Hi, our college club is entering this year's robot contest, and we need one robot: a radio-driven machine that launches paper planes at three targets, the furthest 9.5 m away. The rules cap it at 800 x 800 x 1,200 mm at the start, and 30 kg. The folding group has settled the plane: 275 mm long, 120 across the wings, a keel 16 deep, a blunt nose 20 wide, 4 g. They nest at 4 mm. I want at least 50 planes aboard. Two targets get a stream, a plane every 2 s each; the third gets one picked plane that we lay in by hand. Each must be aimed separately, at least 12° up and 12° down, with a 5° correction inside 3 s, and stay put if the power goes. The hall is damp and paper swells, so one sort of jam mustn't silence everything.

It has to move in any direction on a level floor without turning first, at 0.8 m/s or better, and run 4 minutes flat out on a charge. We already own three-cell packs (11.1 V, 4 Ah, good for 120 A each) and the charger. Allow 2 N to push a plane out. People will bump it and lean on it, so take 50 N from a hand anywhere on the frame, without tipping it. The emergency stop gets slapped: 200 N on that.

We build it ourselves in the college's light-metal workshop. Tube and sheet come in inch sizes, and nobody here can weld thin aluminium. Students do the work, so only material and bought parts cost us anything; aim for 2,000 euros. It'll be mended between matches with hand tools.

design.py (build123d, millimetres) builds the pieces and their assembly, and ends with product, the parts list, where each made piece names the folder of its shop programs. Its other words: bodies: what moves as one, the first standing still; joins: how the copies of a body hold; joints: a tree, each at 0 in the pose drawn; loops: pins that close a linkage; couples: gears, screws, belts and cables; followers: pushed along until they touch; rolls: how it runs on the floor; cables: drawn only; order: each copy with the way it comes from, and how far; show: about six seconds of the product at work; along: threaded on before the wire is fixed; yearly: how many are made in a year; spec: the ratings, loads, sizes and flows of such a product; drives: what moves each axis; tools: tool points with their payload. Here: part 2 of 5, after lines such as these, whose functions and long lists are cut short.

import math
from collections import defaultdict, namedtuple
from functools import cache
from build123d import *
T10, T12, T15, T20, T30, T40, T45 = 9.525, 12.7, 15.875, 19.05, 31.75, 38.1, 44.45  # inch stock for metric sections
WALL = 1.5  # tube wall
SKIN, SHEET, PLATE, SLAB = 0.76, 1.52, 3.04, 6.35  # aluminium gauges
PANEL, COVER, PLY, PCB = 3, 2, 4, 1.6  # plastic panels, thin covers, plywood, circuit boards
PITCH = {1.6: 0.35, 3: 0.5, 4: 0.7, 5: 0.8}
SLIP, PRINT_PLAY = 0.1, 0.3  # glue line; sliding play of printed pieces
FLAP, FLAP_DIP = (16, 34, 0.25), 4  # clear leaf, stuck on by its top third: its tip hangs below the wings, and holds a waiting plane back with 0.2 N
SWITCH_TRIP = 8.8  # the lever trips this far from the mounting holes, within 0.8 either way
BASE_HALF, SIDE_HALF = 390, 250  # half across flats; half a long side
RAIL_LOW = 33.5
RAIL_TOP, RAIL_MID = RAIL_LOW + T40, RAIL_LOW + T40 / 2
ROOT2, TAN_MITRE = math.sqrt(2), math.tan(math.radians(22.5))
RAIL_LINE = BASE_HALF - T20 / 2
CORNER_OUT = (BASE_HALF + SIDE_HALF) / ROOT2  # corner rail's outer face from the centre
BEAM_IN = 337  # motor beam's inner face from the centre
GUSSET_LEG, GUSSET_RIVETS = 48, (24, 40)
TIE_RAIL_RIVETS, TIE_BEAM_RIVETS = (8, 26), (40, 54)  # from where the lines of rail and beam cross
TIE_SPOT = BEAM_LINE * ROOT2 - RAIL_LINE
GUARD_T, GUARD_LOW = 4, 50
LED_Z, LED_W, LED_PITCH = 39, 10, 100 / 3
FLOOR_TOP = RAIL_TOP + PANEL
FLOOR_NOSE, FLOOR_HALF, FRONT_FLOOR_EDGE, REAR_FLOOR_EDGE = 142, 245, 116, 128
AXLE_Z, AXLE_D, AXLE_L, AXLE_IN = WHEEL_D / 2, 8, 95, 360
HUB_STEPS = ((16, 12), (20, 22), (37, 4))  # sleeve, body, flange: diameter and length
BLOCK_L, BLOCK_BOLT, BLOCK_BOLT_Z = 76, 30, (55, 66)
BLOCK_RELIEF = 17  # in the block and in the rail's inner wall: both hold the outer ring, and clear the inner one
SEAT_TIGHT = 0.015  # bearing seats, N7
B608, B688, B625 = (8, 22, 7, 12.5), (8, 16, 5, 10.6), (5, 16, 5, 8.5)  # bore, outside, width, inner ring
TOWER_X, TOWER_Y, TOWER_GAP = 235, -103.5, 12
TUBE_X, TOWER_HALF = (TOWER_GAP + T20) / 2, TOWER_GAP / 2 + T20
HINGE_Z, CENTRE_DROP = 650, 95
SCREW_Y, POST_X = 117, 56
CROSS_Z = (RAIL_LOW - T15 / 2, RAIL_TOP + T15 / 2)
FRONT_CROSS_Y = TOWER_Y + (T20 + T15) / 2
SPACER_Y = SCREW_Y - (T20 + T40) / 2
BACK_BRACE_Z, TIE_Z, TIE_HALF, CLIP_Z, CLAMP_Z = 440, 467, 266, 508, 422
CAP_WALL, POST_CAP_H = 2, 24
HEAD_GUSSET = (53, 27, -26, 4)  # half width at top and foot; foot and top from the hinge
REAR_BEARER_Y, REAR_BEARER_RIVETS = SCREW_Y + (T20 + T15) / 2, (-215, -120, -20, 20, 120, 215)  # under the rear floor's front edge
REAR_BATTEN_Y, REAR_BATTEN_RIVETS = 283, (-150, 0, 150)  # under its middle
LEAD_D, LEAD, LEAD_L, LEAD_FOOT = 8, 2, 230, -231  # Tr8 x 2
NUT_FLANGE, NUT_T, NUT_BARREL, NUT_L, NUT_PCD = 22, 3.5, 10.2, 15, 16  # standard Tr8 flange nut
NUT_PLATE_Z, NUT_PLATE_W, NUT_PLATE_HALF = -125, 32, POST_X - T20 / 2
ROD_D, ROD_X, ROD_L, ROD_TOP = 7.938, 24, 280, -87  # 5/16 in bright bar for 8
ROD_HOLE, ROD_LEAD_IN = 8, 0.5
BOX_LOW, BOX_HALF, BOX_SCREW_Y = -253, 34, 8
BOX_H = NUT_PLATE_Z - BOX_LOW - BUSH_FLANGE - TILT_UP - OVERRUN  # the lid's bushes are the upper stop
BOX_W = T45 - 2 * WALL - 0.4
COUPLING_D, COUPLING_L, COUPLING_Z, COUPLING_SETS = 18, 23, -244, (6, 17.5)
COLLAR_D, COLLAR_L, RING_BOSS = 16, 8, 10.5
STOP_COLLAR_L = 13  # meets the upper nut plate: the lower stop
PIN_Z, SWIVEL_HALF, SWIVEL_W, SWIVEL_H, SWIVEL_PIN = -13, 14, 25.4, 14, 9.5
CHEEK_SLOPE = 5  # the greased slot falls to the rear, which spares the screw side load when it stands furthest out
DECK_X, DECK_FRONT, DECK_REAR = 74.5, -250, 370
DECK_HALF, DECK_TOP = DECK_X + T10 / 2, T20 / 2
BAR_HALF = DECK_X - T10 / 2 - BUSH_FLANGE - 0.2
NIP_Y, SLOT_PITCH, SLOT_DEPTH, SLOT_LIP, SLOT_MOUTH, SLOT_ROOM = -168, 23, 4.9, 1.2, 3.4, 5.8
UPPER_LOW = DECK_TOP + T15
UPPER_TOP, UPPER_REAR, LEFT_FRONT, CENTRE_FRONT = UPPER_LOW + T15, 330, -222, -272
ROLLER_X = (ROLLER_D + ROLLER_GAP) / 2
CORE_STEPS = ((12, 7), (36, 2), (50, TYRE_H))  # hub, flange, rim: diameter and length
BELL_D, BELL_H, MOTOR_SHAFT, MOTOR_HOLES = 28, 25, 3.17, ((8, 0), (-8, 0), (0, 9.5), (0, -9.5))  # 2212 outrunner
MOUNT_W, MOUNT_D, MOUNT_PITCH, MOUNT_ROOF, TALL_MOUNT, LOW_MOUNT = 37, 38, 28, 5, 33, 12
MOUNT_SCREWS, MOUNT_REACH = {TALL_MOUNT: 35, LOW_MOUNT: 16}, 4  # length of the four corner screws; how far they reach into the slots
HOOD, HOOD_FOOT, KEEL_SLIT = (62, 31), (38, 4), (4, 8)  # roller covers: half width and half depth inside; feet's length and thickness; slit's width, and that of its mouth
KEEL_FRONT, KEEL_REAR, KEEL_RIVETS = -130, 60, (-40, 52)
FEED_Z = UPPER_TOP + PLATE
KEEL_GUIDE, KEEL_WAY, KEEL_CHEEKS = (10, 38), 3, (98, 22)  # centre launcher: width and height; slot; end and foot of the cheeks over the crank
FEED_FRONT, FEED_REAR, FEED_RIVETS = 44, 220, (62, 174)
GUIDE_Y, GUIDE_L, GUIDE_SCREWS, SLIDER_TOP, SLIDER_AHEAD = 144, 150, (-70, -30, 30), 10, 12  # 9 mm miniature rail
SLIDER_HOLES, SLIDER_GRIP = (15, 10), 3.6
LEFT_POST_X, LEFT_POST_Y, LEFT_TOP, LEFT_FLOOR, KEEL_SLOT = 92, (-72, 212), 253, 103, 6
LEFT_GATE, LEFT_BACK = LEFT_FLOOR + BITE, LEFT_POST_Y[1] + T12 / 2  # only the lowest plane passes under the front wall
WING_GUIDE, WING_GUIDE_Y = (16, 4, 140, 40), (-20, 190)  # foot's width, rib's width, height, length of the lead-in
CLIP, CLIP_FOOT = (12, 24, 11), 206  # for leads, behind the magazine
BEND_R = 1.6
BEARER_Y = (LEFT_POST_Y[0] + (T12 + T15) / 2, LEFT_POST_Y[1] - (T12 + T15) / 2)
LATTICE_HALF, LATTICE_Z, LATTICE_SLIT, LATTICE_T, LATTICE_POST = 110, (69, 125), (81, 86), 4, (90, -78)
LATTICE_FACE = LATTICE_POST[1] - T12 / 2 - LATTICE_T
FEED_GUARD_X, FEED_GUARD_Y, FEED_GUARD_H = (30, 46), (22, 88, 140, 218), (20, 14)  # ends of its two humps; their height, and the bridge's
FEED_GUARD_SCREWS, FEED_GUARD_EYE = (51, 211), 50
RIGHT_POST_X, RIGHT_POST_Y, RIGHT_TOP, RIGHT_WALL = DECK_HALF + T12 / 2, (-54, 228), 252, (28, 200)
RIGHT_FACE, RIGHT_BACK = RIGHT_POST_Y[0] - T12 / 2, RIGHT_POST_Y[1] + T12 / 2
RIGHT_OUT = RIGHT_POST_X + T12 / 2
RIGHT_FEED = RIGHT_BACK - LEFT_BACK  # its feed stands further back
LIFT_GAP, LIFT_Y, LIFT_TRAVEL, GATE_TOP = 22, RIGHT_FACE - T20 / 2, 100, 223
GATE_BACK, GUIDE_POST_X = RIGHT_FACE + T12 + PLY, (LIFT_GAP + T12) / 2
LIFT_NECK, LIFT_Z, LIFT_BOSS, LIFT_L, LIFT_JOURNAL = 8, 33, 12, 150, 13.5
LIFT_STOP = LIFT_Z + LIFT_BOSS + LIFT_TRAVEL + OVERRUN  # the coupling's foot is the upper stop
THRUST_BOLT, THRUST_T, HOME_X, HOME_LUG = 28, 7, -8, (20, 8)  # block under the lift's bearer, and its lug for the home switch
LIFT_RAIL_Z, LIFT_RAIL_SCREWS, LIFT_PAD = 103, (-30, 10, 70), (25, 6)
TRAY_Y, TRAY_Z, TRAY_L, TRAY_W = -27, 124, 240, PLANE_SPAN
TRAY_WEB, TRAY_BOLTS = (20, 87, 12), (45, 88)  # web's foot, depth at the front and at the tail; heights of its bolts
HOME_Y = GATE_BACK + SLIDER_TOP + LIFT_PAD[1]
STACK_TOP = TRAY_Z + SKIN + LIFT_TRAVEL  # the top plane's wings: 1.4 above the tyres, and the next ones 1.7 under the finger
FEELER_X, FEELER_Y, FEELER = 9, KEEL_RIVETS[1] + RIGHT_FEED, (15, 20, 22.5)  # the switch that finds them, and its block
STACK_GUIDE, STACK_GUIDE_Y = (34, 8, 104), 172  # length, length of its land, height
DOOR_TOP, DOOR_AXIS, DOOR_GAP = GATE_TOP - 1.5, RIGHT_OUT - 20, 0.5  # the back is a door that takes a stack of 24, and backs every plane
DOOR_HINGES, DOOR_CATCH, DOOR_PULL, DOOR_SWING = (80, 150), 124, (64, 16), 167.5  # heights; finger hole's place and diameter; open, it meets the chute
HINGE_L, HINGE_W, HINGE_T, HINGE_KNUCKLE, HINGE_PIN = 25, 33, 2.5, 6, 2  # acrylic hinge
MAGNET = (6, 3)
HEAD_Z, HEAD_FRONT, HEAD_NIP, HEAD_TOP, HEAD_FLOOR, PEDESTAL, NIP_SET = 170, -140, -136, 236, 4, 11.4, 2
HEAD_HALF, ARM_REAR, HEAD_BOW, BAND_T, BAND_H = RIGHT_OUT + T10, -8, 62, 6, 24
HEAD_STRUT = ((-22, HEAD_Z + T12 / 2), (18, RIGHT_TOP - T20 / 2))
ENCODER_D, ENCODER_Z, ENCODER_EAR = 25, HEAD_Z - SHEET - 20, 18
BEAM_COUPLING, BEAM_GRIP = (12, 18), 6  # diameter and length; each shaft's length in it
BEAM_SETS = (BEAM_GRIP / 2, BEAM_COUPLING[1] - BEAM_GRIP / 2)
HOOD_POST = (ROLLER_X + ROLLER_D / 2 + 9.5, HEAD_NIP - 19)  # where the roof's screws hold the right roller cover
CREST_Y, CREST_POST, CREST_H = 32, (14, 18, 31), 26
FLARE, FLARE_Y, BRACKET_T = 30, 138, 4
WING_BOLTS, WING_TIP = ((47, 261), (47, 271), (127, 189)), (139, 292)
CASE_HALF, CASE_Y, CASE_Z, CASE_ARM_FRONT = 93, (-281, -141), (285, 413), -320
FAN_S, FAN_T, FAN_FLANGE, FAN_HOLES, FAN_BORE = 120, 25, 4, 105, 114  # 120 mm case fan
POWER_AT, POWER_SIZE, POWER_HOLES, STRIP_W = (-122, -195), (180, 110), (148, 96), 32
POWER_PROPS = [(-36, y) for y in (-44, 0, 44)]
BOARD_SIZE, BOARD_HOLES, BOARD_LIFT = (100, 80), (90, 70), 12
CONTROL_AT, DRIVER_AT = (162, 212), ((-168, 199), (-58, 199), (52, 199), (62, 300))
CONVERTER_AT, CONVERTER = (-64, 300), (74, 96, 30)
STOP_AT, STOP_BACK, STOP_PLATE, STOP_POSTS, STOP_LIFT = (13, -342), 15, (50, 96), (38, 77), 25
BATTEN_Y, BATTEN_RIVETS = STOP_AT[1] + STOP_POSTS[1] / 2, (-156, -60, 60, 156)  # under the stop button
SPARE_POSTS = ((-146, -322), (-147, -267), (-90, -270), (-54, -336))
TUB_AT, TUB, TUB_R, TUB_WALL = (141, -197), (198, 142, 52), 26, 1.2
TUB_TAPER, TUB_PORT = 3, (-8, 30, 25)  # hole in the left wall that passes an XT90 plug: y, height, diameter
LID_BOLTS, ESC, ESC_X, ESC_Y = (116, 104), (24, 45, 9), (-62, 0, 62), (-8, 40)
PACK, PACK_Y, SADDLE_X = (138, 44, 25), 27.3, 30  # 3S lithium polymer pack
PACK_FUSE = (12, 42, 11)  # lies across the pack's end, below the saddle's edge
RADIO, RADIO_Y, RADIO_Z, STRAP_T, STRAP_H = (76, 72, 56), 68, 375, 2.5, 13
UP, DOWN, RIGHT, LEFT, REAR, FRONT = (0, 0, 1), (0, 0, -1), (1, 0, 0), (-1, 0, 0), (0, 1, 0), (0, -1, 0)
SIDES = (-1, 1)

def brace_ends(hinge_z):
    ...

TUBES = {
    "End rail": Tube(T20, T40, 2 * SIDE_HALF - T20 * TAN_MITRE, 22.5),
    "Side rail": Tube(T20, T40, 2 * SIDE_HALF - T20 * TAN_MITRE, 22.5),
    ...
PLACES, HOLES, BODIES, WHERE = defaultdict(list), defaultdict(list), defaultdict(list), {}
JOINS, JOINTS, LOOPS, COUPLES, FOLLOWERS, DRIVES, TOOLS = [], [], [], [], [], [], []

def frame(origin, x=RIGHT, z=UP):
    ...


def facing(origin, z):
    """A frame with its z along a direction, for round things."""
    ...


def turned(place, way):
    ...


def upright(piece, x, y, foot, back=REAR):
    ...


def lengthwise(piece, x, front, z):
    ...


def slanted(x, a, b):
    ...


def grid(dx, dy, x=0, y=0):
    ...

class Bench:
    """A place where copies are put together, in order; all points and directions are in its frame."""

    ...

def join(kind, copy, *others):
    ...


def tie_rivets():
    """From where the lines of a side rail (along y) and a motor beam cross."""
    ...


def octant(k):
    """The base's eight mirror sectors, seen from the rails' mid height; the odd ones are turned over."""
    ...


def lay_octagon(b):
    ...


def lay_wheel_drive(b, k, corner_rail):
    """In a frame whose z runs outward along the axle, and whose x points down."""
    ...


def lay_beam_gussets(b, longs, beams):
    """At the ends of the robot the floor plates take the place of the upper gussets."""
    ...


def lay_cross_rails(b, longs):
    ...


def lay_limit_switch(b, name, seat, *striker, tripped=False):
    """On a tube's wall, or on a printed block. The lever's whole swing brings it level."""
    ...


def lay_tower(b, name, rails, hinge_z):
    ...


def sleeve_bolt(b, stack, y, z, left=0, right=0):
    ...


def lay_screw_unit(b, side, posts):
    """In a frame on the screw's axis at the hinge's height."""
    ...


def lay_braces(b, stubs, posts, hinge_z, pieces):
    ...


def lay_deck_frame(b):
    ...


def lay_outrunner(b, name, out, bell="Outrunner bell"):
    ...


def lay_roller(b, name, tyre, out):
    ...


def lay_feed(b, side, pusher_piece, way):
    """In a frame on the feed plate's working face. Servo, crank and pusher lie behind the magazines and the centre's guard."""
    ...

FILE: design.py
def lay_roller_bed(b, side, rails, bar_piece, mount, height, upper, front, bearers, tyres):
    """T-slot bars, motor blocks, upper rails and feed of the left and centre launchers."""
    lines = [NIP_Y + s * SLOT_PITCH / 2 for s in SIDES]
    bars = [b.put(bar_piece, Pos(0, y, DECK_TOP + T15 / 2)) for y in lines]
    for s in SIDES:
        corners, length = grid(MOUNT_PITCH, SLOT_PITCH, s * ROLLER_X, NIP_Y), MOUNT_SCREWS[height]
        b.put_all("Nut M3", [Pos(x, y, UPPER_LOW - SLOT_LIP - 2.4) for x, y in corners], (s, 0, 0), 70)
        name, place = f"{side} roller {(s + 3) // 2}", frame((s * ROLLER_X, NIP_Y, UPPER_LOW), (s, 0, 0))
        unit = b.aside(place)
        block = unit.put(mount)
        lay_outrunner(unit.at(Pos(0, 0, height)), name, RIGHT)
        unit.screws(3, 8, [(x, y, height - MOUNT_ROOF) for x, y in MOTOR_HOLES], UP, MOUNT_ROOF, [block])
        b.fit(unit, UP, 30)
        b.screws(3, length, [(x, y, UPPER_LOW + length - MOUNT_REACH) for x, y in corners], DOWN, length - MOUNT_REACH, [block])
        lay_roller(b.at(place * Pos(0, 0, height)), name, tyres[s > 0], RIGHT)
    uppers = b.put_all(upper, [lengthwise(upper, s * DECK_X, front, UPPER_LOW + T15 / 2) for s in SIDES])
    for k, s in enumerate(SIDES):
        for y, between in [*zip(lines, bars), *((y, pair[k]) for y, pair in bearers)]:
            b.bolts(3, [(s * DECK_X, y, UPPER_TOP)], DOWN, 2 * T15 + T20, [uppers[k], between, rails[k]])
        join("glue", b.put("Upper cap", frame((s * DECK_X, front - CAP_WALL, UPPER_LOW + T15 / 2), RIGHT, REAR), FRONT, 40), uppers[k])
    top = b.at(Pos(0, 0, FEED_Z))
    plate = lay_feed(top, side, "Long pusher" if side == "left" else "Short pusher", UP)
    strip = top.put("Cross strip", Pos(0, KEEL_RIVETS[0], -PLATE))
    for s, rail in zip(SIDES, uppers):
        top.rivets("Long rivet", [(s * DECK_X, y, 0) for y in FEED_RIVETS], DOWN, [plate, rail])
        top.rivets("Long rivet", [(s * DECK_X, KEEL_RIVETS[0], 0)], DOWN, [strip, rail])
    if side == "left":
        channel = top.put("Spine channel", frame((0, (KEEL_FRONT + KEEL_REAR) / 2, 0), REAR))
        for y, under in zip(KEEL_RIVETS, (strip, plate)):
            top.rivets("Long rivet", [(0, y, -PLATE)], UP, [channel, under])
    else:
        guide = top.put("Keel guide")
        for y, under in zip(KEEL_RIVETS, (strip, plate)):
            top.tapping(2.9, 9.5, [(0, y, -PLATE)], UP, PLATE, [under], [guide])
        guard = top.put("Feed guard")
        top.tapping(2.9, 9.5, [(sum(FEED_GUARD_X) / 2, y, -PLATE) for y in FEED_GUARD_SCREWS], UP, PLATE, [plate], [guard])
    cover = b.put("Left roller cover" if side == "left" else "Centre roller cover", Pos(0, NIP_Y, UPPER_TOP), UP, 70)
    for s, rail in zip(SIDES, uppers):
        b.tapping(2.9, 9.5, [(s * DECK_X, NIP_Y, UPPER_TOP + HOOD_FOOT[1])], DOWN, HOOD_FOOT[1], [cover], [rail], WALL + 0.5)
    TOOLS.append({"on": bars[0], "at": b.point(0, NIP_Y, UPPER_LOW + height + BELL_H + 13), "payload_kg": 0.15})


def lay_flap(b, wall, face, wings):
    join("glue", b.put("Gate flap", frame((0, face, wings - FLAP_DIP), RIGHT, FRONT), FRONT, 8), wall)


def lay_left_launcher(b, rails):
    for s, rail in zip(SIDES, rails):
        join("glue", b.put("Rail cap", frame((s * DECK_X, DECK_FRONT - CAP_WALL, 0), RIGHT, REAR), FRONT, 40), rail)
    bearers = [b.put("Bearer", Pos(0, y, DECK_TOP + T15 / 2)) for y in BEARER_Y]
    lay_roller_bed(b, "left", rails, "Slot bar", "Tall motor block", TALL_MOUNT, "Left upper rail", LEFT_FRONT, [(y, (one, one)) for y, one in zip(BEARER_Y, bearers)], ("Blue tyre", "Pale tyre"))
    inner, middle, posts = LEFT_POST_X - T12 / 2, sum(LEFT_POST_Y) / 2, {}
    for s in SIDES:
        half = b.aside()
        wall = half.put("Magazine side", frame((s * inner, middle, LEFT_FLOOR), (s, 0, 0)))
        for k, y in zip(SIDES, LEFT_POST_Y):
            posts[s, k] = half.put("Left post", frame((s * LEFT_POST_X, y, (DECK_TOP + LEFT_TOP) / 2), UP, (0, k, 0)), (s, 0, 0), 20)
            half.bolts(3, [(s * (inner - SKIN), y, z) for z in (LEFT_FLOOR + 13, LEFT_TOP - 32)], (s, 0, 0), SKIN + T12, [wall, posts[s, k]])
        for y in WING_GUIDE_Y:
            join("glue", half.put("Wing guide", frame((s * (inner - SKIN), y, LEFT_GATE), (-s, 0, 0)), (-s, 0, 0), 20), wall)
        b.fit(half, (s, 0, 0), 110)
        for k, y, bearer in zip(SIDES, LEFT_POST_Y, bearers):
            b.bolts(3, [(s * LEFT_POST_X, y + k * T12 / 2, DECK_TOP + T15 / 2)], (0, -k, 0), T12 + T15, [posts[s, k], bearer])
    ends = []
    for k, y, piece in zip(SIDES, LEFT_POST_Y, ("Magazine end", "Magazine back")):
        ends.append(b.put(piece, frame((0, y + k * T12 / 2, LEFT_GATE), (-k, 0, 0), (0, k, 0)), (0, k, 0), 20))
        for s in SIDES:
            b.rivets("Skin rivet", [(s * LEFT_POST_X, y + k * (T12 / 2 + SKIN), z) for z in (LEFT_FLOOR + 19, LEFT_TOP - 24)], (0, -k, 0), [ends[-1], posts[s, k]])
    lay_flap(b, ends[0], LEFT_POST_Y[0] - T12 / 2 - SKIN, LEFT_FLOOR + SKIN)
    join("glue", b.put("Magazine clip", Pos(LEFT_POST_X, LEFT_BACK + SKIN, CLIP_FOOT), REAR, 20), ends[1])
    for s in SIDES:
        corner = (s * (LEFT_POST_X + T12 / 2), LEFT_POST_Y[0] - T12 / 2 - SKIN, LEFT_TOP)
        join("glue", b.put("Corner cap", frame(corner, LEFT if s > 0 else REAR, DOWN), UP, 20), posts[s, -1])


def lay_centre_launcher(b, rails):
    join("glue", b.put("Black nose guard", Pos(0, DECK_FRONT, -T20 / 2), FRONT, 50), *rails)
    bearer = b.put("Centre bearer", Pos(0, BEARER_Y[1], DECK_TOP + T15 / 2))
    x, y = LATTICE_POST
    feet = b.put_all("Lattice foot", [frame((s * x, y, DECK_TOP), (s, 0, 0)) for s in SIDES])
    lay_roller_bed(b, "centre", rails, "Black slot bar", "Low motor block", LOW_MOUNT, "Centre upper rail", CENTRE_FRONT, [(y, feet), (BEARER_Y[1], (bearer, bearer))], ("Blue tyre", "Blue tyre"))
    posts = b.put_all("Lattice post", [upright("Lattice post", s * x, y, DECK_TOP + 3) for s in SIDES])
    lattice = b.put("Lattice", frame((0, y - T12 / 2, 0), RIGHT, FRONT), UP, 70)
    for s, post, foot in zip(SIDES, posts, feet):
        join("glue", post, foot)
        b.bolts(3, [(s * x, LATTICE_FACE, z) for z in (LATTICE_Z[0] + 10, LATTICE_Z[1] - 8)], REAR, LATTICE_T + T12, [lattice, post])
    lay_flap(b, lattice, LATTICE_FACE, FEED_Z + KEEL_GUIDE[1])


def lay_stack_lift(b, bearer, gate, post):
    """The screw that raises the right magazine's stack to the rollers; the tray runs on a rail behind the gate."""
    screw = b.at(Pos(0, LIFT_Y, 0), "lift screw")
    b.hole([bearer], (0, LIFT_Y, UPPER_LOW), DOWN, LEAD_D + 2, T15)
    foot, seat = b.aside(), Pos(0, LIFT_Y, DECK_TOP - B625[2])  # one bearing, shut in between block and bearer, takes the thrust both ways
    housing = foot.put("Thrust block", Pos(0, LIFT_Y, DECK_TOP))
    rings = foot.step([foot.add("Bearing 625", seat), foot.add("Bearing 625 inner", seat, "lift screw")], UP, 10)
    join("press", rings[0], housing)
    lay_limit_switch(foot.at(frame((HOME_X, HOME_Y, LIFT_Z - SWITCH_TRIP), RIGHT, FRONT)), "home switch", housing, tripped=True)
    b.fit(foot, DOWN, 40)
    b.bolts(3, [(s * THRUST_BOLT, LIFT_Y, UPPER_LOW) for s in SIDES], DOWN, T15 + THRUST_T, [bearer, housing])
    guide, slider_z = b.at(frame((GUIDE_POST_X, GATE_BACK, 0), LEFT, REAR)), LIFT_Z + LIFT_PAD[0] / 2
    guide.step([guide.add("Guide rail", Pos(0, LIFT_RAIL_Z, 0)), guide.add("Guide slider", Pos(0, slider_z, 0), "tray")], UP, 20)
    guide.tapping(2.9, 13, [(0, LIFT_RAIL_Z + z, 3) for z in LIFT_RAIL_SCREWS], DOWN, 3 + PLY, [gate], [post], WALL + 0.5)
    unit = b.aside(Pos(0, LIFT_Y, LIFT_Z), "tray")
    block = unit.put("Lift block")
    FOLLOWERS[-1]["between"].append(block)
    nut = unit.put("Lift nut", Location(), DOWN, 20)
    unit.tapping(2.9, 13, [(s * NUT_PCD / 2, 0, -NUT_T) for s in SIDES], UP, NUT_T, [], [block])
    b.fit(unit, UP, GATE_TOP)
    guide.at(body="tray").screws(3, 6, [(x, y, SLIDER_TOP + SLIDER_GRIP) for x, y in grid(*SLIDER_HOLES, 0, slider_z)], DOWN, SLIDER_GRIP, [block])
    tray, face = b.at(body="tray"), LIFT_NECK / 2 + SKIN
    halves = [tray.put(piece, Pos(0, TRAY_Y, TRAY_Z), UP, GATE_TOP) for piece in ("Left tray half", "Right tray half")]
    tray.bolts(3, [(face, TRAY_Y + TRAY_WEB[0] / 2, z) for z in TRAY_BOLTS], LEFT, 2 * face, [*halves, block])  # their play sets the tray level
    lead = screw.put("Lift screw", Pos(0, 0, DECK_TOP), UP, 70)
    screw.put("Lock nut M5", facing((0, 0, DECK_TOP - B625[2]), DOWN), DOWN, 12)
    coupling = screw.put("Lift coupling", Pos(0, 0, LIFT_STOP), UP, 20)
    screw.set_screw(3, 4, (0, 0, LIFT_STOP + 7), FRONT, LEAD_D / 2, COLLAR_D / 2, coupling)
    screw.joint("lift screw", "hinge", b.body, (0, 0, HEAD_Z), UP)
    screw.joint("tray", "slide", b.body, (0, 0, LIFT_Z), UP, range=[0, LIFT_TRAVEL])  # it rises until the top plane trips the stack switch
    COUPLES.append({"follows": "lift screw", "drive": "tray", "ratio": -360 / LEAD, "between": [lead, nut], "unit": True})
    TOOLS.append({"on": halves[1], "at": b.point(face + BEND_R, TRAY_Y + TRAY_L / 2, TRAY_Z + SKIN), "payload_kg": 0.15})
    return coupling, halves[1]


def lay_head(b, lift_coupling):
    """Plate, arms, housing, motors, rollers, encoder and guard of the right launcher."""
    head, under = b.aside(), HEAD_Z - SHEET
    plate = head.put("Head plate", Pos(0, 0, under))
    arms = head.put_all("Head arm", [lengthwise("Head arm", s * (HEAD_HALF - T10 / 2), HEAD_FRONT, HEAD_Z + T12 / 2) for s in SIDES])
    for s, arm in zip(SIDES, arms):
        head.rivets("Rivet", [(s * (HEAD_HALF - T10 / 2), y, under) for y in (HEAD_FRONT + 7, HEAD_FRONT + 28, RIGHT_FACE - 10)], UP, [plate, arm])
    lift = head.step([head.add("Lift motor", Pos(0, LIFT_Y, HEAD_Z)), head.add("Lift motor shaft", Pos(0, LIFT_Y, HEAD_Z), "lift screw")], UP, 20)
    head.screws(1.6, 3, [(s * 4.5, LIFT_Y, under) for s in SIDES], UP, SHEET, [plate], kind="Cap screw")
    DRIVES.append({"joint": "tray", "by": lift, "rated": 30, "peak": 80, "speed": 6})
    head.standoffs(20, [(s * ENCODER_EAR - ROLLER_X, HEAD_NIP, under) for s in SIDES], UP, [plate], SHEET, nut="Nut M3")
    housing = head.put("Head housing", Pos(0, 0, HEAD_Z))
    for s in SIDES:
        name, motor = f"right roller {(s + 3) // 2}", head.at(Pos(s * ROLLER_X, HEAD_NIP, HEAD_Z + PEDESTAL))
        lay_outrunner(motor, name, FRONT, "Outrunner bell" if s > 0 else "Through-shaft bell")
        motor.screws(3, 16, [(x, y, -PEDESTAL - SHEET) for x, y in MOTOR_HOLES[2:]], UP, PEDESTAL + SHEET, [] if s > 0 else [plate, housing])  # slots under the right motor set the gap
        lay_roller(motor, name, "Black tyre", FRONT)
    sensor = head.at(Pos(-ROLLER_X, HEAD_NIP, ENCODER_Z))
    spindle = sensor.at(body="right roller 1")
    coupling = spindle.put("Encoder coupling", Pos(0, 0, 1), DOWN, 20)
    spindle.set_screw(3, 4, (0, 0, 1 + BEAM_SETS[1]), FRONT, MOTOR_SHAFT / 2, BEAM_COUPLING[0] / 2, coupling)
    pot = sensor.aside(Pos(0, 0, -COVER))
    disc = pot.put("Encoder plate")
    pot.step([pot.add("Encoder"), pot.add("Encoder shaft", body="right roller 1")], DOWN, 20)
    pot.screws(3, 6, [(0, s * 9, COVER) for s in SIDES], DOWN, COVER, [disc])
    sensor.fit(pot, DOWN, 20)
    sensor.screws(3, 6, [(s * ENCODER_EAR, 0, -COVER) for s in SIDES], UP, COVER, [disc])
    spindle.set_screw(3, 4, (0, 0, 1 + BEAM_SETS[0]), FRONT, 1.5, BEAM_COUPLING[0] / 2, coupling)
    guard = head.put("Head guard", Pos(0, 0, HEAD_Z), FRONT, 90)
    for s, arm in zip(SIDES, arms):
        head.tapping(2.9, 25, [(s * (HEAD_HALF + 3), y, HEAD_Z + T12 / 2) for y in (HEAD_FRONT + 18, HEAD_FRONT + 50)], (-s, 0, 0), T10 + 3, [guard, arm], [housing])
    front = head.put("Right roller cover", Pos(0, 0, HEAD_Z + HEAD_FLOOR), UP, 70)
    cover = head.put("Head cover", Pos(0, 0, HEAD_TOP))
    head.tapping(2.9, 9.5, [(s * HOOD_POST[0], HOOD_POST[1], HEAD_TOP + COVER) for s in SIDES], DOWN, COVER, [cover], [front])
    head.tapping(2.9, 9.5, [(x, y, HEAD_TOP + COVER) for x, y in grid(160, 36, 0, HEAD_FRONT + 36)], DOWN, COVER, [cover], [housing])
    b.fit(head, UP, 100)
    b.at(body="lift screw").set_screw(3, 6, (0, LIFT_Y, LIFT_STOP + 17), FRONT, 1, COLLAR_D / 2, lift_coupling)
    return arms


def lay_right_launcher(b, rails):
    join("glue", b.put("Magenta nose guard", Pos(0, DECK_FRONT, -T20 / 2), FRONT, 50), *rails)
    low, rear_y, (front_y, back_y) = DECK_TOP + T15 / 2, RIGHT_BACK - T12 - T15 / 2, RIGHT_POST_Y
    bearers = [b.put("Lift bearer", Pos(0, LIFT_Y, low)), b.put("Right bearer", Pos(0, rear_y, low))]
    for s, rail in zip(SIDES, rails):
        for y, bearer in zip((LIFT_Y, rear_y), bearers):
            b.bolts(3, [(s * DECK_X, y, UPPER_LOW)], DOWN, T15 + T20, [bearer, rail])
    posts = {}
    for s in SIDES:
        x = s * GUIDE_POST_X
        guide = b.put("Guide post", upright("Guide post", x, front_y, DECK_TOP))
        b.bolts(3, [(x, RIGHT_FACE + T12, low)], FRONT, T12 + T20, [guide, bearers[0]])
        gate = b.put("Plywood gate", frame((s * (LIFT_NECK / 2 + 2 * PRINT_PLAY), RIGHT_FACE + T12 + PLY * (s > 0), UPPER_LOW), (s, 0, 0), (0, -s, 0)), REAR, 20)
        heights = [GATE_TOP - 7] if s > 0 else [GATE_TOP - 7, LIFT_RAIL_Z + LIFT_RAIL_SCREWS[0]]  # the lift's rail holds the right gate's foot
        b.tapping(2.9, 9.5, [(x, GATE_BACK, z) for z in heights], FRONT, PLY, [gate], [guide], WALL + 0.5)
        posts[s] = [b.put(piece, upright(piece, s * RIGHT_POST_X, y, DECK_TOP)) for piece, y in zip(("Right front post", "Right rear post"), RIGHT_POST_Y)]
        b.bolts(3, [(s * RIGHT_POST_X, RIGHT_FACE + T12, low + 3)], FRONT, T12 + T20, [posts[s][0], bearers[0]])
        b.bolts(3, [(s * RIGHT_POST_X, RIGHT_BACK, low + 3)], FRONT, T12 + T15, [posts[s][1], bearers[1]])
        stringer = b.put("Stringer", lengthwise("Stringer", s * (RIGHT_OUT + T10 / 2), RIGHT_FACE, DECK_TOP + T12 / 2), (s, 0, 0), 20)
        for y, post in zip(RIGHT_POST_Y, posts[s]):
            b.bolts(3, [(s * HEAD_HALF, y, DECK_TOP + T12 / 2 - 1)], (-s, 0, 0), T10 + T12, [stringer, post])
    coupling, tray = lay_stack_lift(b, bearers[0], gate, guide)
    arms = lay_head(b, coupling)
    tops, crest, top_z = [], [], RIGHT_TOP - T20 / 2
    for s, arm in zip(SIDES, arms):
        inner, out = DECK_HALF - PANEL, (s, 0, 0)
        wall = b.put("Smoked side", frame((s * DECK_HALF - PANEL * (s > 0), 0, 0), REAR, RIGHT), UP, 240)
        join("glue", b.put("Stack guide", frame((s * inner, STACK_GUIDE_Y, DOOR_TOP - STACK_GUIDE[2] / 2), (-s, 0, 0), (0, 0, -s)), UP, 110), wall)
        strut = b.put("Head strut", slanted(s * RIGHT_POST_X, *HEAD_STRUT), UP, 40)
        for y, between in ((front_y, posts[s][0]), (HEAD_STRUT[0][0], strut)):
            b.bolts(3, [(s * DECK_HALF, y, HEAD_STRUT[0][1])], out, T12 + T10, [between, arm])
        b.bolts(3, [(s * RIGHT_OUT, front_y, RIGHT_WALL[0] + 9)], (-s, 0, 0), T12 + PANEL, [posts[s][0], wall])  # only snug: it carries the panel and nothing else
        b.tapping(2.9, 9.5, [(s * inner, back_y, z) for z in (RIGHT_WALL[0] + 9, RIGHT_WALL[1] - 9)], out, PANEL, [wall], [posts[s][1]], WALL + 0.5)
        top = b.aside()
        tops.append(top.put("Top rail", lengthwise("Top rail", s * DECK_X, RIGHT_FACE, top_z)))
        flare = top.at(chute_frame(s))
        bracket = flare.put("Right chute bracket" if s > 0 else "Left chute bracket", Location(), (0, 0, s), 30)
        top.tapping(2.9, 16, [(s * (DECK_HALF - T10), FLARE_Y + y, top_z) for y in (22, 36)], out, T10, tops[-1:], [bracket])
        wing = flare.put("Chute wing", Pos(0, 0, -SHEET * (s > 0)), (0, 0, -s), 4)
        flare.bolts(3, [(u, v, -s * SHEET) for u, v in WING_BOLTS], (0, 0, s), SHEET + BRACKET_T, [wing, bracket])
        flare.bolts(3, [(*WING_TIP, -s * SHEET)], (0, 0, s), SHEET, [wing])
        crest.append(top.put("Crest post", frame((s * DECK_X, CREST_Y, RIGHT_TOP), out), UP, 20))
        top.tapping(2.9, 25, [(s * DECK_X, CREST_Y, RIGHT_TOP - T20)], UP, T20, tops[-1:], crest[-1:])
        b.fit(top, UP, 90)
        for y, z, between in ((front_y, top_z, posts[s][0]), (*HEAD_STRUT[1], strut), (back_y, top_z, posts[s][1])):
            b.bolts(3, [(s * (DECK_HALF - T10), y, z)], out, T10 + T12, [tops[-1], between])
    join("glue", b.put("Crest panel", frame((0, CREST_Y + COVER / 2, RIGHT_TOP), RIGHT, FRONT), UP, 40), *crest)
    lay_door(b.at(frame((0, RIGHT_BACK, 0), LEFT, REAR)), posts[1][1], posts[-1][1])
    plate = lay_feed(b.at(frame((0, RIGHT_FEED, RIGHT_TOP), LEFT, DOWN)), "right", "Short pusher", DOWN)
    for s, rail in zip(SIDES, tops):
        b.rivets("Long rivet", [(s * DECK_X, y + RIGHT_FEED, RIGHT_TOP + PLATE) for y in FEED_RIVETS], DOWN, [plate, rail])
    feeler = b.aside()  # its lever rests on the top plane with 0.16 N, which also keeps that plane from sliding
    block = feeler.put("Switch block", Pos(FEELER_X, FEELER_Y, RIGHT_TOP))
    lay_limit_switch(feeler.at(frame((FEELER_X, FEELER_Y, STACK_TOP + SWITCH_TRIP), FRONT, RIGHT)), "stack switch", block, tray)
    b.via((0, 0, -40)).fit(feeler, FRONT, 20)
    b.tapping(2.9, 9.5, [(0, FEELER_Y, RIGHT_TOP + PLATE)], DOWN, PLATE, [plate], [block])


def lay_door(b, hinge_post, catch_post):
    """In a frame on the rear posts' backs, x toward the catch and y up."""
    unit = b.aside()
    strip, door = unit.put("Hinge strip"), unit.put("Smoked back", body="door")
    for y in DOOR_HINGES:
        place = Pos(-DOOR_AXIS, y, PANEL)
        leaves = unit.step([unit.add("Door hinge", place), unit.add("Door hinge leaf", place, "door")], UP, 10)
        for leaf, panel in zip(leaves, (strip, door)):
            join("glue", leaf, panel)
    magnets = []
    for bench, seat, foot in ((b, catch_post, -MAGNET[1]), (unit.at(body="door"), door, 0)):
        bench.hole([seat], (RIGHT_POST_X, DOOR_CATCH, foot + MAGNET[1]), DOWN, MAGNET[0] + SLIP, MAGNET[1])
        magnets.append(bench.put("Door magnet", Pos(RIGHT_POST_X, DOOR_CATCH, foot), UP, 8))
        join("glue", magnets[-1], seat)
    b.fit(unit, UP, 20)
    b.tapping(2.9, 9.5, [(-RIGHT_POST_X, y, PANEL) for y in (RIGHT_WALL[0] + 20, RIGHT_WALL[1] - 20)], DOWN, PANEL, [strip], [hinge_post], WALL + 0.5)
    b.joint("door", "hinge", b.body, (-DOOR_AXIS, DOOR_HINGES[0], PANEL + HINGE_KNUCKLE / 2), FRONT, range=[0, DOOR_SWING], holds_by=magnets)


def chute_frame(s):
    """On a chute bracket's inner face: x along the flare, y up."""
    sin, cos = math.sin(math.radians(FLARE)), math.cos(math.radians(FLARE))
    return frame((s * DECK_HALF, FLARE_Y, 0), (s * sin, cos, 0), (cos, -s * sin, 0))


def lay_launcher(b, side, launcher, bar):
    """In a frame at the hinge's height."""
    deck, swivel = f"{side} deck", f"{side} swivel"
    unit = b.aside(body=deck)
    launcher(unit, lay_deck_frame(unit))
    b.fit(unit, UP, 120)
    for s in SIDES:
        b.hole([bar], (s * BAR_HALF, TOWER_Y, 0), (-s, 0, 0), 5, 14, 11.5)
        b.put("Hinge pin", facing((s * BAR_HALF, TOWER_Y, 0), (s, 0, 0)), (s, 0, 0), 24)
        b.put("Swivel pin", facing((s * SWIVEL_HALF, SCREW_Y, PIN_Z), (s, 0, 0)), (s, 0, 0), 16, swivel)
    b.joint(deck, "hinge", "frame", (0, TOWER_Y, 0), LEFT, range=[-16.6, 15])
    b.joint(swivel, "turn-slide", deck, (0, SCREW_Y, PIN_Z), turned(Rot(-CHEEK_SLOPE, 0, 0), REAR), about=list(RIGHT), range={"slide": [-1, 13.1], "turn": [-17, 17]})
    for z in (0, SWIVEL_H):
        LOOPS.append({"between": [swivel, f"{side} screw"], "at": b.point(0, SCREW_Y, PIN_Z - SWIVEL_PIN + z), "axis": list(UP)})

def lay_floors(b, longs, beams, towers, rear_bearer):
    for tower, x, s in ((towers[0], -TOWER_X, -1), (towers[1], 0, -1), (towers[1], 0, 1), (towers[2], TOWER_X, 1)):
        b.via((0, -20, 0), (0, 0, 150)).bolts(4, [(x + s * POST_X, SPACER_Y - T40 / 2, RAIL_TOP - T15 / 2)], REAR, T40 + T20 + T15, [tower.spacers[s > 0], tower.posts[s > 0], rear_bearer])
    bearer = b.via((0, 0, 60)).put("Floor bearer", Pos(0, TOWER_Y - (T20 + T15) / 2, RAIL_TOP - T15 / 2), FRONT, 4)
    for x, tube in ((-TOWER_X - TUBE_X, towers[0].tubes[0]), (TOWER_X + TUBE_X, towers[2].tubes[1])):
        b.bolts(4, [(x, TOWER_Y - T20 / 2 - T15, RAIL_TOP - T15 / 2)], REAR, T20 + T15, [tube, bearer], [(0, 20, 0), (0, 0, 100)])
    front, rear = b.aside(), b.aside()
    floors = [unit.put(piece, Pos(0, 0, RAIL_TOP)) for unit, piece in ((front, "Front floor"), (rear, "Rear floor"))]
    batten = front.put("Floor batten", Pos(0, BATTEN_Y, RAIL_TOP - T15 / 2), DOWN, 20)
    front.rivets("Long rivet", [(x, BATTEN_Y, FLOOR_TOP) for x in BATTEN_RIVETS], DOWN, [floors[0], batten])
    rear_batten = rear.put("Rear batten", Pos(0, REAR_BATTEN_Y, RAIL_TOP - T15 / 2), DOWN, 20)
    rear.rivets("Long rivet", [(x, REAR_BATTEN_Y, FLOOR_TOP) for x in REAR_BATTEN_RIVETS], DOWN, [floors[1], rear_batten])
    box = front.put("Tub", Pos(*TUB_AT, FLOOR_TOP))
    lean = TUB_TAPER / TUB[2]
    port = (TUB_AT[0] - TUB[0] / 2 + 2 * TUB_TAPER - lean * TUB_PORT[1], TUB_AT[1] + TUB_PORT[0], FLOOR_TOP + TUB_PORT[1])
    front.put("Grommet", facing(port, (-1, 0, -lean)), LEFT, 10)
    front.standoffs(PACK[2], [(TUB_AT[0] + s * SADDLE_X, TUB_AT[1], FLOOR_TOP + TUB_WALL) for s in SIDES], DOWN, floors[:1], TUB_WALL + PANEL, nut="Nut M3")
    power_posts = [(POWER_AT[0] + x, POWER_AT[1] + y) for x, y in grid(*POWER_HOLES) + POWER_PROPS]
    board_posts = [spot for at in (CONTROL_AT, *DRIVER_AT) for spot in grid(*BOARD_HOLES, *at)]
    for unit, floor, length, spots in ((front, floors[0], BOARD_LIFT, power_posts), (front, floors[0], 20, SPARE_POSTS), (rear, floors[1], BOARD_LIFT, board_posts)):
        unit.standoffs(length, [(x, y, FLOOR_TOP) for x, y in spots], DOWN, [floor], PANEL, nut="Nut M3")
    for unit in (front, rear):
        b.fit(unit, UP, 24)
    b.rivets("Long rivet", [(x, REAR_BEARER_Y, FLOOR_TOP) for x in REAR_BEARER_RIVETS], DOWN, [floors[1], rear_bearer])
    for k, floor in ((6, 0), (7, 0), (2, 1), (3, 1)):
        sector, s = b.at(octant(k) * Pos(RAIL_LINE, TIE_SPOT, 0)), -1 if k % 2 else 1
        for spots, tube in zip(tie_rivets(), (longs[k // 2], beams[(k // 2 - k % 2) % 4])):
            sector.rivets("Long rivet", [(p.X, p.Y, s * (T40 / 2 + PANEL)) for p in spots], (0, 0, -s), [floors[floor], tube])
    return floors, batten, box


def lay_electrics(b, front_rail, floors, batten, box):
    top = FLOOR_TOP + BOARD_LIFT + PCB
    b.put("Power board", Pos(*POWER_AT, FLOOR_TOP + BOARD_LIFT), UP, 20)
    b.screws(3, 6, [(POWER_AT[0] + x, POWER_AT[1] + y, top) for x, y in POWER_PROPS], DOWN, PCB, [])
    b.standoffs(20, [(x, y, top) for x, y in grid(*POWER_HOLES, *POWER_AT)], DOWN)
    for s in SIDES:
        x, y = POWER_AT[0] + s * POWER_HOLES[0] / 2, POWER_AT[1]
        strip = b.put("Terminal cover", Pos(x, y, top + 20), UP, 20)
        b.screws(3, 6, [(x, y + k * POWER_HOLES[1] / 2, top + 20 + COVER) for k in SIDES], DOWN, COVER, [strip])
    for piece, at in [("Control board", CONTROL_AT), *(("Driver board", at) for at in DRIVER_AT)]:
        b.put(piece, Pos(*at, FLOOR_TOP + BOARD_LIFT), UP, 20)
        b.screws(3, 6, [(x, y, top) for x, y in grid(*BOARD_HOLES, *at)], DOWN, PCB, [])
    b.put("Converter", Pos(*CONVERTER_AT, FLOOR_TOP))
    b.bolts(3, [(CONVERTER_AT[0] + s * (CONVERTER[0] / 2 + 6), CONVERTER_AT[1], FLOOR_TOP + 2) for s in SIDES], DOWN, 2 + PANEL, floors[1:])
    # Stop button
    spots = grid(*STOP_POSTS, *STOP_AT)
    stop = b.aside(Pos(*STOP_AT, FLOOR_TOP + STOP_LIFT + PLATE))
    plate = stop.put("Stop plate", Pos(0, 0, -PLATE))
    stop.standoffs(STOP_LIFT, [(x, y, -PLATE) for x, y in grid(*STOP_POSTS)], UP, [plate], PLATE, "Lock nut M3")
    stop = stop.at(Pos(0, STOP_BACK, 0))
    stop.step([stop.add("Stop button"), stop.add("Stop button head", body="stop button")], UP, 60)
    stop.put("Stop button nut", Pos(0, 0, -PLATE), DOWN, 50)
    b.fit(stop, UP, 60)
    for k, (tube, high) in enumerate(((front_rail, T40), (batten, T15))):  # from below
        b.sunk_screws(3, 8, [(x, y, RAIL_TOP - high) for x, y in spots[k::2]], UP, high, WALL + PANEL, [tube, floors[0]])
    stop.joint("stop button", "slide", "frame", (0, 0, 20), DOWN, range=[0, 4])  # its own latch keeps it down
    # Battery tub
    tub = b.at(Pos(*TUB_AT, FLOOR_TOP))
    for s in SIDES:
        unit = tub.aside(Pos(0, s * PACK_Y, TUB_WALL))
        pack = unit.put("Battery pack")
        join("glue", unit.put("Pack fuse", Pos(-(PACK[0] + PACK_FUSE[0]) / 2, 0, 0), LEFT, 20), pack)  # on tape, so that it comes out with the pack
        tub.fit(unit, UP, 60)
    for s in SIDES:
        clamp = tub.put("Pack saddle", frame((0, 0, TUB_WALL + PACK[2] + COVER), (s, 0, 0), DOWN), UP, 40)
        tub.screws(3, 6, [(s * SADDLE_X, 0, TUB_WALL + PACK[2] + COVER)], DOWN, COVER, [clamp])
    lid = tub.aside(Pos(0, 0, TUB[2]))
    cover = lid.put("Tub lid")
    spots = grid(*LID_BOLTS)
    for x, y in spots:
        lid.put("Lid spacer", Pos(x, y, TUB_WALL), UP, 10)
    black = lid.put("Lid plate", Pos(0, 0, TUB_WALL + 5), UP, 10)
    lid.bolts(3, [(x, y, TUB_WALL + 5 + COVER) for x, y in spots], DOWN, TUB_WALL + 5 + COVER, [black])
    tub.fit(lid, UP, 30)
    join("snap", cover, box)


def lay_case(b, tubes):
    (front, back), (low, high) = CASE_Y, CASE_Z
    arms = [b.put("Case arm", lengthwise("Case arm", s * (TOWER_HALF + T10 / 2), CASE_ARM_FRONT, low - T15 / 2), (s, 0, 0), 15) for s in SIDES]
    for k in SIDES:
        sleeve_bolt(b, [*tubes, *arms], TOWER_Y + k * 4.5, low - T15 / 2 + k * 3, T10, T10)
    case, middle = b.aside(), (front + back) / 2
    floor = case.put("Case floor", Pos(0, middle, low))
    for x, y in [(x, middle + y) for x in ESC_X for y in ESC_Y]:
        join("glue", case.put("Brushless controller", Pos(x, y, low + PANEL), UP, 20), floor)  # on heat-conducting tape, which peels off
    face = case.aside(frame((0, front + PANEL, (low + high) / 2), RIGHT, FRONT))
    panel = face.put("Case front")
    face.step([face.add("Fan frame"), face.add("Fan ring"), face.add("Fan rotor", body="fan")], DOWN, 30)
    for x, y in grid(FAN_HOLES, FAN_HOLES):  # through the front flange only
        face.bolts(4, [(x, y, PANEL)], DOWN, PANEL + FAN_FLANGE, [panel], [(x / 2, y / 2, 0)])
    face.joint("fan", "hinge", "frame", (0, 0, -FAN_T / 2), UP)
    case.fit(face, FRONT, 40)
    rear = case.put("Case back", frame((0, back, (low + high) / 2), RIGHT, FRONT), REAR, 20)
    join("glue", floor, panel, rear)
    cleats = []
    for s in SIDES:
        side = case.put("Case side", frame((s * CASE_HALF - PANEL * (s > 0), middle, (low + high) / 2), REAR, RIGHT), (s, 0, 0), 20)
        join("glue", side, floor, panel, rear)
        cleats.append(case.put("Lid cleat", Pos(s * (CASE_HALF - PANEL - 6), middle, high - PANEL - 8), UP, 20))
        join("glue", cleats[-1], side)
    b.fit(case, FRONT, 200)
    for s, arm in zip(SIDES, arms):
        b.bolts(3, [(s * (TOWER_HALF + T10 / 2), middle + y, low + PANEL) for y in (-30, 50)], DOWN, PANEL + T15, [floor, arm])
    lid = b.put("Case lid", Pos(0, middle, high - PANEL), UP, 20)
    for s, cleat in zip(SIDES, cleats):
        b.screws(3, 10, [(s * (CASE_HALF - PANEL - 6), middle, high)], DOWN, PANEL, [lid], [cleat], 8)


def brace_y(z):
    (y0, z0), (y1, z1) = brace_ends(HINGE_Z)
    return y0 + (y1 - y0) * (z - z0) / (z1 - z0)


STRAP_Z = (RADIO_Z, RADIO_Z + RADIO[2] - STRAP_H)


def lay_receiver(b, brace):
    face = POST_X + T20 / 2 + T15
    middle = face + STRAP_T + SLIP + RADIO[0] / 2
    unit = b.aside(Pos(middle, RADIO_Y, 0))
    box = unit.put("Receiver box", Pos(0, 0, RADIO_Z))
    join("glue", unit.put("Receiver", Pos(10, 0, RADIO_Z + CAP_WALL)), box)  # on foam tape
    straps = [unit.put(piece, Pos(0, 0, z), way, 20) for piece, z, way in zip(("Lower strap", "Upper strap"), STRAP_Z, (DOWN, UP))]
    b.fit(unit, RIGHT, 40)
    for strap, z in zip(straps, STRAP_Z):
        z += STRAP_H / 2 + 1.4
        b.bolts(3, [(face - T15, brace_y(z), z)], RIGHT, T15 + STRAP_T + SLIP + CAP_WALL, [brace, strap, box])
    lid = b.put("Receiver lid", Pos(middle, RADIO_Y, RADIO_Z + RADIO[2]), UP, 20)
    b.tapping(2.2, 9.5, [(x, y, RADIO_Z + RADIO[2] + COVER) for x, y in grid(RADIO[0] - 8, RADIO[1] - 8, middle, RADIO_Y)], DOWN, COVER, [lid], [box])


def lay_trim(b, longs, corners, front_cross):
    for k in range(4):
        for piece, angle, face, rail in (("Long LED strip", 0, BASE_HALF, longs[k]), ("Short LED strip", 45, CORNER_OUT, corners[k])):
            side = b.at(Rot(0, 0, 90 * k + angle))
            join("glue", side.put(piece, frame((face, 0, LED_Z), REAR, RIGHT), RIGHT, 10), rail)
    for k, piece in ((1, "Red guard"), (6, "Red guard"), (7, "Black guard"), (4, "Black guard")):
        sector = b.at(octant(k) * Pos(BASE_HALF, SIDE_HALF, 0) * Rot(0, 0, 22.5) * Rot(180 * (k % 2), 0, 0))
        join("glue", sector.put(piece, Pos(0, 0, GUARD_LOW - RAIL_MID), RIGHT, 20), longs[k // 2])
    join("glue", b.put("Cross rail cap", frame((-BASE_HALF - CAP_WALL, FRONT_CROSS_Y, CROSS_Z[1]), REAR, RIGHT), UP, 30), front_cross)


def lay_robot():
    b = Bench()
    longs, corners = lay_octagon(b)
    beams = [lay_wheel_drive(b, k, rail) for k, rail in enumerate(corners)]
    lay_beam_gussets(b, longs, beams)
    rails = lay_cross_rails(b, longs)
    stations = (("left", -TOWER_X, HINGE_Z, lay_left_launcher, ("Brace", "Brace")), ("centre", 0, HINGE_Z - CENTRE_DROP, lay_centre_launcher, ("Centre brace", "Centre brace")),
                ("right", TOWER_X, HINGE_Z, lay_right_launcher, ("Brace", "Receiver brace")))
    rear_bearer = b.put("Rear bearer", Pos(0, REAR_BEARER_Y, RAIL_TOP - T15 / 2))
    towers = [lay_tower(b.at(Pos(x, 0, 0)), side, rails, z) for side, x, z, _, _ in stations]
    for (side, x, z, _, pieces), tower in zip(stations, towers):
        lay_screw_unit(b.at(Pos(x, SCREW_Y, z)), side, tower.posts)
        braces = lay_braces(b.at(Pos(x, 0, 0)), tower.stubs, tower.posts, z, pieces)
    tie = b.put("Cross tie", Pos(0, TOWER_Y - (T20 + T10) / 2, TIE_Z), FRONT, 30)
    for (_, x, *_), tower in zip(stations, towers):
        for s, tube in zip(SIDES, tower.tubes):
            b.bolts(3, [(x + s * TUBE_X, TOWER_Y - T20 / 2 - T10, TIE_Z + k * 4.5) for k in SIDES], REAR, T10 + T20, [tie, tube])
    for s in SIDES:
        join("glue", b.put("Tie cap", frame((s * (TIE_HALF + CAP_WALL), TOWER_Y - (T20 + T10) / 2, TIE_Z), REAR, (-s, 0, 0)), (s, 0, 0), 15), tie)
    lay_electrics(b, longs[3], *lay_floors(b, longs, beams, towers, rear_bearer))
    lay_case(b, towers[1].tubes)
    lay_receiver(b.at(Pos(TOWER_X, 0, 0)), braces[1])
    for k in (1, 0, 2):
        side, x, z, launcher, _ = stations[k]
        lay_launcher(b.at(Pos(x, 0, z)), side, launcher, towers[k].bar)
    lay_trim(b, longs, corners, rails[0][1])
    return b.steps


ORDER = lay_robot()


# ---- Features that many pieces share ----
def drill_holes(piece):
    """The holes that the layout's fasteners need; a blind tapped hole runs on at its core size, and a reamed one has a lead-in."""
    cutters = []
    for hole in HOLES[piece]:
        plane = Plane(hole.at, z_dir=hole.way)
        cutters.append(Solid.make_cylinder(hole.d / 2, hole.tap or hole.depth, plane))
        if 0 < hole.tap < hole.depth:
            cutters.append(Solid.make_cylinder((hole.d - PITCH[hole.d]) / 2, hole.depth - hole.tap, plane.offset(hole.tap)))
        if hole.ream:
            cutters.append(Solid.make_cone(hole.d / 2 + EDGE, hole.d / 2 - EDGE, 2 * EDGE, plane))
    if cutters:
        add(cutters, mode=Mode.SUBTRACT)


def rod(d, start, end, x=0, y=0, mode=Mode.ADD):
    with Locations((x, y, (start + end) / 2)):
        Cylinder(d / 2, abs(end - start), mode=mode)


def block(x0, x1, y0, y1, z0, z1, mode=Mode.ADD):
    with Locations(((x0 + x1) / 2, (y0 + y1) / 2, (z0 + z1) / 2)):
        Box(abs(x1 - x0), abs(y1 - y0), abs(z1 - z0), mode=mode)


def mirrored(half):
    """An outline from its right half."""
    return [*half, *((-x, y) for x, y in reversed(half))]


def anticlockwise(points):
    points = list(points)
    area = sum(a[0] * b[1] - b[0] * a[1] for a, b in zip(points, points[1:] + points[:1]))
    return points if area > 0 else points[::-1]


def oblong(x0, x1, y0, y1):
    return [(x0, y0), (x1, y0), (x1, y1), (x0, y1)]


def tube(piece):
    w, h, length, mitre = TUBES[piece]
    lean = math.tan(math.radians(mitre)) * w / 2
    with BuildPart() as part:
        with BuildSketch(Plane.YZ):
            Rectangle(w, h)
            Rectangle(w - 2 * WALL, h - 2 * WALL, mode=Mode.SUBTRACT)
        extrude(amount=length / 2 + abs(lean), both=True)
        if mitre:
            with BuildSketch():
                Polygon(*mirrored([(length / 2 - 2 * lean, -w), (length / 2 + 2 * lean, w)]), align=None)
            extrude(amount=h, both=True, mode=Mode.INTERSECT)
        drill_holes(piece)
    return part.part


def flat(piece, outline, thickness, corner=2, windows=(), bores=()):
    """A cut sheet piece: windows are (x, y, width, height), bores (x, y, diameter)."""
    with BuildPart() as part:
        with BuildSketch() as face:
            Polygon(*anticlockwise(outline), align=None)
            if corner:
                fillet(face.vertices(), corner)
            for x, y, width, height in windows:
                with Locations((x, y)):
                    RectangleRounded(width, height, min(width, height, 12) / 4 if min(width, height) > 22 else 0.5, mode=Mode.SUBTRACT)
            for x, y, d in bores:
                with Locations((x, y)):
                    Circle(d / 2, mode=Mode.SUBTRACT)
        extrude(amount=thickness)
        drill_holes(piece)
    return part.part


def channel(piece, width, flange, length):
    with BuildPart() as part:
        with BuildSketch(Plane.YZ):
            Rectangle(width, flange, align=(Align.CENTER, Align.MIN))
            with Locations((0, WALL)):
                Rectangle(width - 2 * WALL, flange, align=(Align.CENTER, Align.MIN), mode=Mode.SUBTRACT)
        extrude(amount=length / 2, both=True)
        drill_holes(piece)
    return part.part


# Turned pieces, from the small end: outside steps, the reamed bore, and a wider bore (diameter, depth) at that end
Turned = namedtuple("Turned", "steps bore wide", defaults=(None,))
TURNED = {
    "Wheel hub": Turned(HUB_STEPS, AXLE_D),
    "Screw coupling": Turned(((RING_BOSS, 1), (COUPLING_D, COUPLING_L - 1)), 6, (LEAD_D, 10)),
    "Collar": Turned(((RING_BOSS, 1), (COLLAR_D, COLLAR_L - 1)), LEAD_D),
    "Stop collar": Turned(((RING_BOSS, 1), (COLLAR_D, STOP_COLLAR_L - 1)), LEAD_D),
    "Roller core": Turned(CORE_STEPS, 3.2),
    "Lift coupling": Turned(((COLLAR_D, 20),), 3, (LEAD_D, 14.5)),  # neither shaft bottoms in it
}
EDGE = 0.3  # lead-in chamfers


def turned_piece(piece):
    steps, bore, wide = TURNED[piece]
    with BuildPart() as part:
        length = 0
        for d, step in steps:
            rod(d, length, length + step)
            length += step
        rod(bore, 0, length, mode=Mode.SUBTRACT)
        if wide:
            rod(wide[0], 0, wide[1], mode=Mode.SUBTRACT)
        ends = part.edges().filter_by(GeomType.CIRCLE).group_by(Axis.Z)
        chamfer(ends[0] + ends[-1], EDGE)
        drill_holes(piece)
    return part.part


def end_cap(width, height, length):
    with BuildPart() as part:
        with BuildSketch():
            RectangleRounded(width + 2 * (WALL + SLIP), height + 2 * (WALL + SLIP), WALL)
        extrude(amount=length)
        chamfer(part.edges().group_by(Axis.Z)[0], 0.5)
        block(-width / 2 - SLIP, width / 2 + SLIP, -height / 2 - SLIP, height / 2 + SLIP, CAP_WALL, length, Mode.SUBTRACT)
    return part.part


# ---- Tubes ----
def make_end_rail():
    return tube("End rail")


def make_side_rail():
    return tube("Side rail")


def make_corner_rail():
    return tube("Corner rail")


def make_motor_beam():
    return tube("Motor beam")


def make_front_cross_rail():
    return tube("Front cross rail")


def make_rear_cross_rail():
    return tube("Rear cross rail")


def make_floor_bearer():
    return tube("Floor bearer")


def make_floor_batten():
    return tube("Floor batten")


def make_rear_bearer():
    return tube("Rear bearer")


def make_rear_batten():
    return tube("Rear batten")


def make_tower_tube():
    return tube("Tower tube")


def make_centre_tower_tube():
    return tube("Centre tower tube")


def make_stub():
    return tube("Stub")


def make_post_spacer():
    return tube("Post spacer")


def make_rear_post():
    return tube("Rear post")


def make_centre_rear_post():
    return tube("Centre rear post")


def make_brace():
    return tube("Brace")


def make_receiver_brace():
    return tube("Receiver brace")


def make_centre_brace():
    return tube("Centre brace")


def make_back_brace():
    return tube("Back brace")


def make_cross_tie():
    return tube("Cross tie")


def make_case_arm():
    return tube("Case arm")


def make_nut_strut():
    return tube("Nut strut")


def make_deck_rail():
    return tube("Deck rail")


def make_left_upper_rail():
    return tube("Left upper rail")


def make_centre_upper_rail():
    return tube("Centre upper rail")


def make_bearer():
    return tube("Bearer")


def make_centre_bearer():
    return tube("Centre bearer")


def make_left_post():
    return tube("Left post")


def make_lattice_post():
    return tube("Lattice post")


def make_lift_bearer():
    return tube("Lift bearer")


def make_right_bearer():
    return tube("Right bearer")


def make_right_front_post():
    return tube("Right front post")


def make_right_rear_post():
    return tube("Right rear post")


def make_guide_post():
    return tube("Guide post")


def make_stringer():
    return tube("Stringer")


def make_top_rail():
    return tube("Top rail")


def make_head_arm():
    return tube("Head arm")


def make_head_strut():
    return tube("Head strut")


# ---- Base ----
def make_corner_gusset():
    leg, wide = GUSSET_LEG / ROOT2, T20 / ROOT2
    return flat("Corner gusset", [(0, 0), (0, -GUSSET_LEG), (-T20, -GUSSET_LEG), (-T20 - 5, -10), (-leg - wide, leg - wide), (-leg, leg)], SHEET)


def make_beam_gusset():
    end, wide = (TIE_BEAM_RIVETS[1] + 10) / ROOT2, T20 / 2 / ROOT2
    return flat("Beam gusset", [(T20 / 2, -2), (T20 / 2, 38), (wide - end, end + wide), (-wide - end, end - wide), (2 - 2 * wide, -2)], SHEET)


def floor_outline(way, edge):
    diagonal = (BEAM_IN + T20) * ROOT2
    return mirrored([(FLOOR_NOSE, way * (BASE_HALF - 1)), (FLOOR_NOSE, way * round(diagonal - FLOOR_NOSE)), (FLOOR_HALF, way * round(diagonal - FLOOR_HALF)), (FLOOR_HALF, way * edge)])


def make_front_floor():
    return flat("Front floor", floor_outline(-1, FRONT_FLOOR_EDGE), PANEL, 4, bores=[(STOP_AT[0], STOP_AT[1] + STOP_BACK, 26)])


def make_rear_floor():
    notches = [(s * x, REAR_FLOOR_EDGE, 12, 15) for s in SIDES for x in (POST_X, TOWER_X - POST_X)]  # round the posts' nuts
    return flat("Rear floor", floor_outline(1, REAR_FLOOR_EDGE), PANEL, 4, notches)


def make_corner_guard():
    lean = math.radians(22.5)
    x, y, thick = -GUSSET_LEG * math.sin(lean), GUSSET_LEG * math.cos(lean), GUARD_T / math.cos(lean)
    with BuildPart() as part:
        with BuildSketch() as face:
            Polygon((SLIP, 0), (x + SLIP, -y), (x + thick, -y - 1), (thick, 0), (x + thick, y + 1), (x + SLIP, y), align=None)
            fillet(face.vertices().sort_by(Axis.X)[-1], 12)
        extrude(amount=RAIL_TOP + SHEET - GUARD_LOW)
    return part.part


def make_cross_rail_cap():
    half = T15 / 2 + SLIP
    with BuildPart() as part:
        block(-half - CAP_WALL, half + CAP_WALL, -T15 / 2 + PRINT_PLAY, half + CAP_WALL, 0, 46)
        block(-half, half, -half, half, CAP_WALL, 46, Mode.SUBTRACT)
        with Locations(Plane.XZ * Pos(0, CAP_WALL + T20 / 2)):
            Cylinder(4.5, 2 * T15, mode=Mode.SUBTRACT)  # round the bolt's head
    return part.part


# ---- Wheel drives ----
def make_wheel_hub():
    return turned_piece("Wheel hub")


def make_bearing_block():
    with BuildPart() as part:
        block(-BLOCK_L / 2, BLOCK_L / 2, AXLE_Z - RAIL_TOP, AXLE_Z - RAIL_LOW, -T10, 0)
        rod(B608[1] - SEAT_TIGHT, -B608[2], 0, mode=Mode.SUBTRACT)  # seat of a 608 bearing
        chamfer(part.edges().filter_by(GeomType.CIRCLE).group_by(Axis.Z)[-1], EDGE)
        rod(BLOCK_RELIEF, -T10, 0, mode=Mode.SUBTRACT)
        drill_holes("Bearing block")
    return part.part


def make_axle_plate():
    return flat("Axle plate", oblong(-BLOCK_L / 2, BLOCK_L / 2, AXLE_Z - RAIL_TOP, 2), SHEET, bores=[(0, 0, 16)])


# ---- Towers and screw units ----
def make_hinge_bar():
    with BuildPart() as part:
        Box(2 * BAR_HALF, T20, T12)
        drill_holes("Hinge bar")
    return part.part


def make_head_gusset():
    wide, narrow, foot, top = HEAD_GUSSET
    return flat("Head gusset", mirrored([(narrow, foot), (wide, -9), (wide, top + 1)]), SHEET)


def make_tower_clip():
    with BuildPart() as part:
        with BuildSketch():
            Polygon(*mirrored([(10, -9), (14, 9)]), align=None)
        extrude(amount=9)
        chamfer(part.edges().group_by(Axis.Z)[-1], 1)
        block(-TOWER_GAP / 2, TOWER_GAP / 2, -9, 9, -T20, 0)
        drill_holes("Tower clip")
    return part.part


def make_tie_cap():
    return end_cap(T10, T20, TIE_HALF + CAP_WALL - TOWER_X - TOWER_HALF - PRINT_PLAY)


def make_post_cap():
    half = T20 / 2
    with BuildPart() as part:
        block(PRINT_PLAY - half, half + SLIP + CAP_WALL, -half - SLIP - CAP_WALL, half + SLIP + CAP_WALL, 0, POST_CAP_H)
        fillet(part.edges().filter_by(Axis.Z).group_by(Axis.X)[-1], CAP_WALL)
        block(-half, half + SLIP, -half - SLIP, half + SLIP, CAP_WALL, POST_CAP_H, Mode.SUBTRACT)
    return part.part


def make_nut_plate():
    return flat("Nut plate", oblong(-NUT_PLATE_HALF, NUT_PLATE_HALF, -NUT_PLATE_W / 2, NUT_PLATE_W / 2), SLAB, bores=[(0, 0, NUT_BARREL + 0.4)])


def box_plate(piece, bores):
    return flat(piece, oblong(-BOX_HALF, BOX_HALF, -BOX_W / 2, BOX_W / 2), SLAB, 1, bores=bores)


def make_motor_plate():
    return box_plate("Motor plate", [])


def make_bearing_plate():
    plate = box_plate("Bearing plate", [(s * ROD_X, 0, 10) for s in SIDES])
    with BuildPart() as part:
        add(plate)
        rod(B688[1] - SEAT_TIGHT, 0, B688[2], mode=Mode.SUBTRACT)  # seat of a 688 bearing, on whose outer ring the carriage hangs
        chamfer(part.edges().filter_by(GeomType.CIRCLE).group_by(Axis.Z)[0].sort_by(SortBy.RADIUS)[-1], EDGE)
        rod(SWIVEL_RELIEF, 0, SLAB, mode=Mode.SUBTRACT)
    return part.part


def make_box_lid():
    return box_plate("Box lid", [(0, 0, 12)])


def make_box_side():
    return channel("Box side", T45, T12, BOX_H)


def make_guide_rod():
    with BuildPart() as part:
        rod(ROD_D, 0, ROD_L)
        chamfer(part.edges().filter_by(GeomType.CIRCLE), ROD_LEAD_IN)
    return part.part
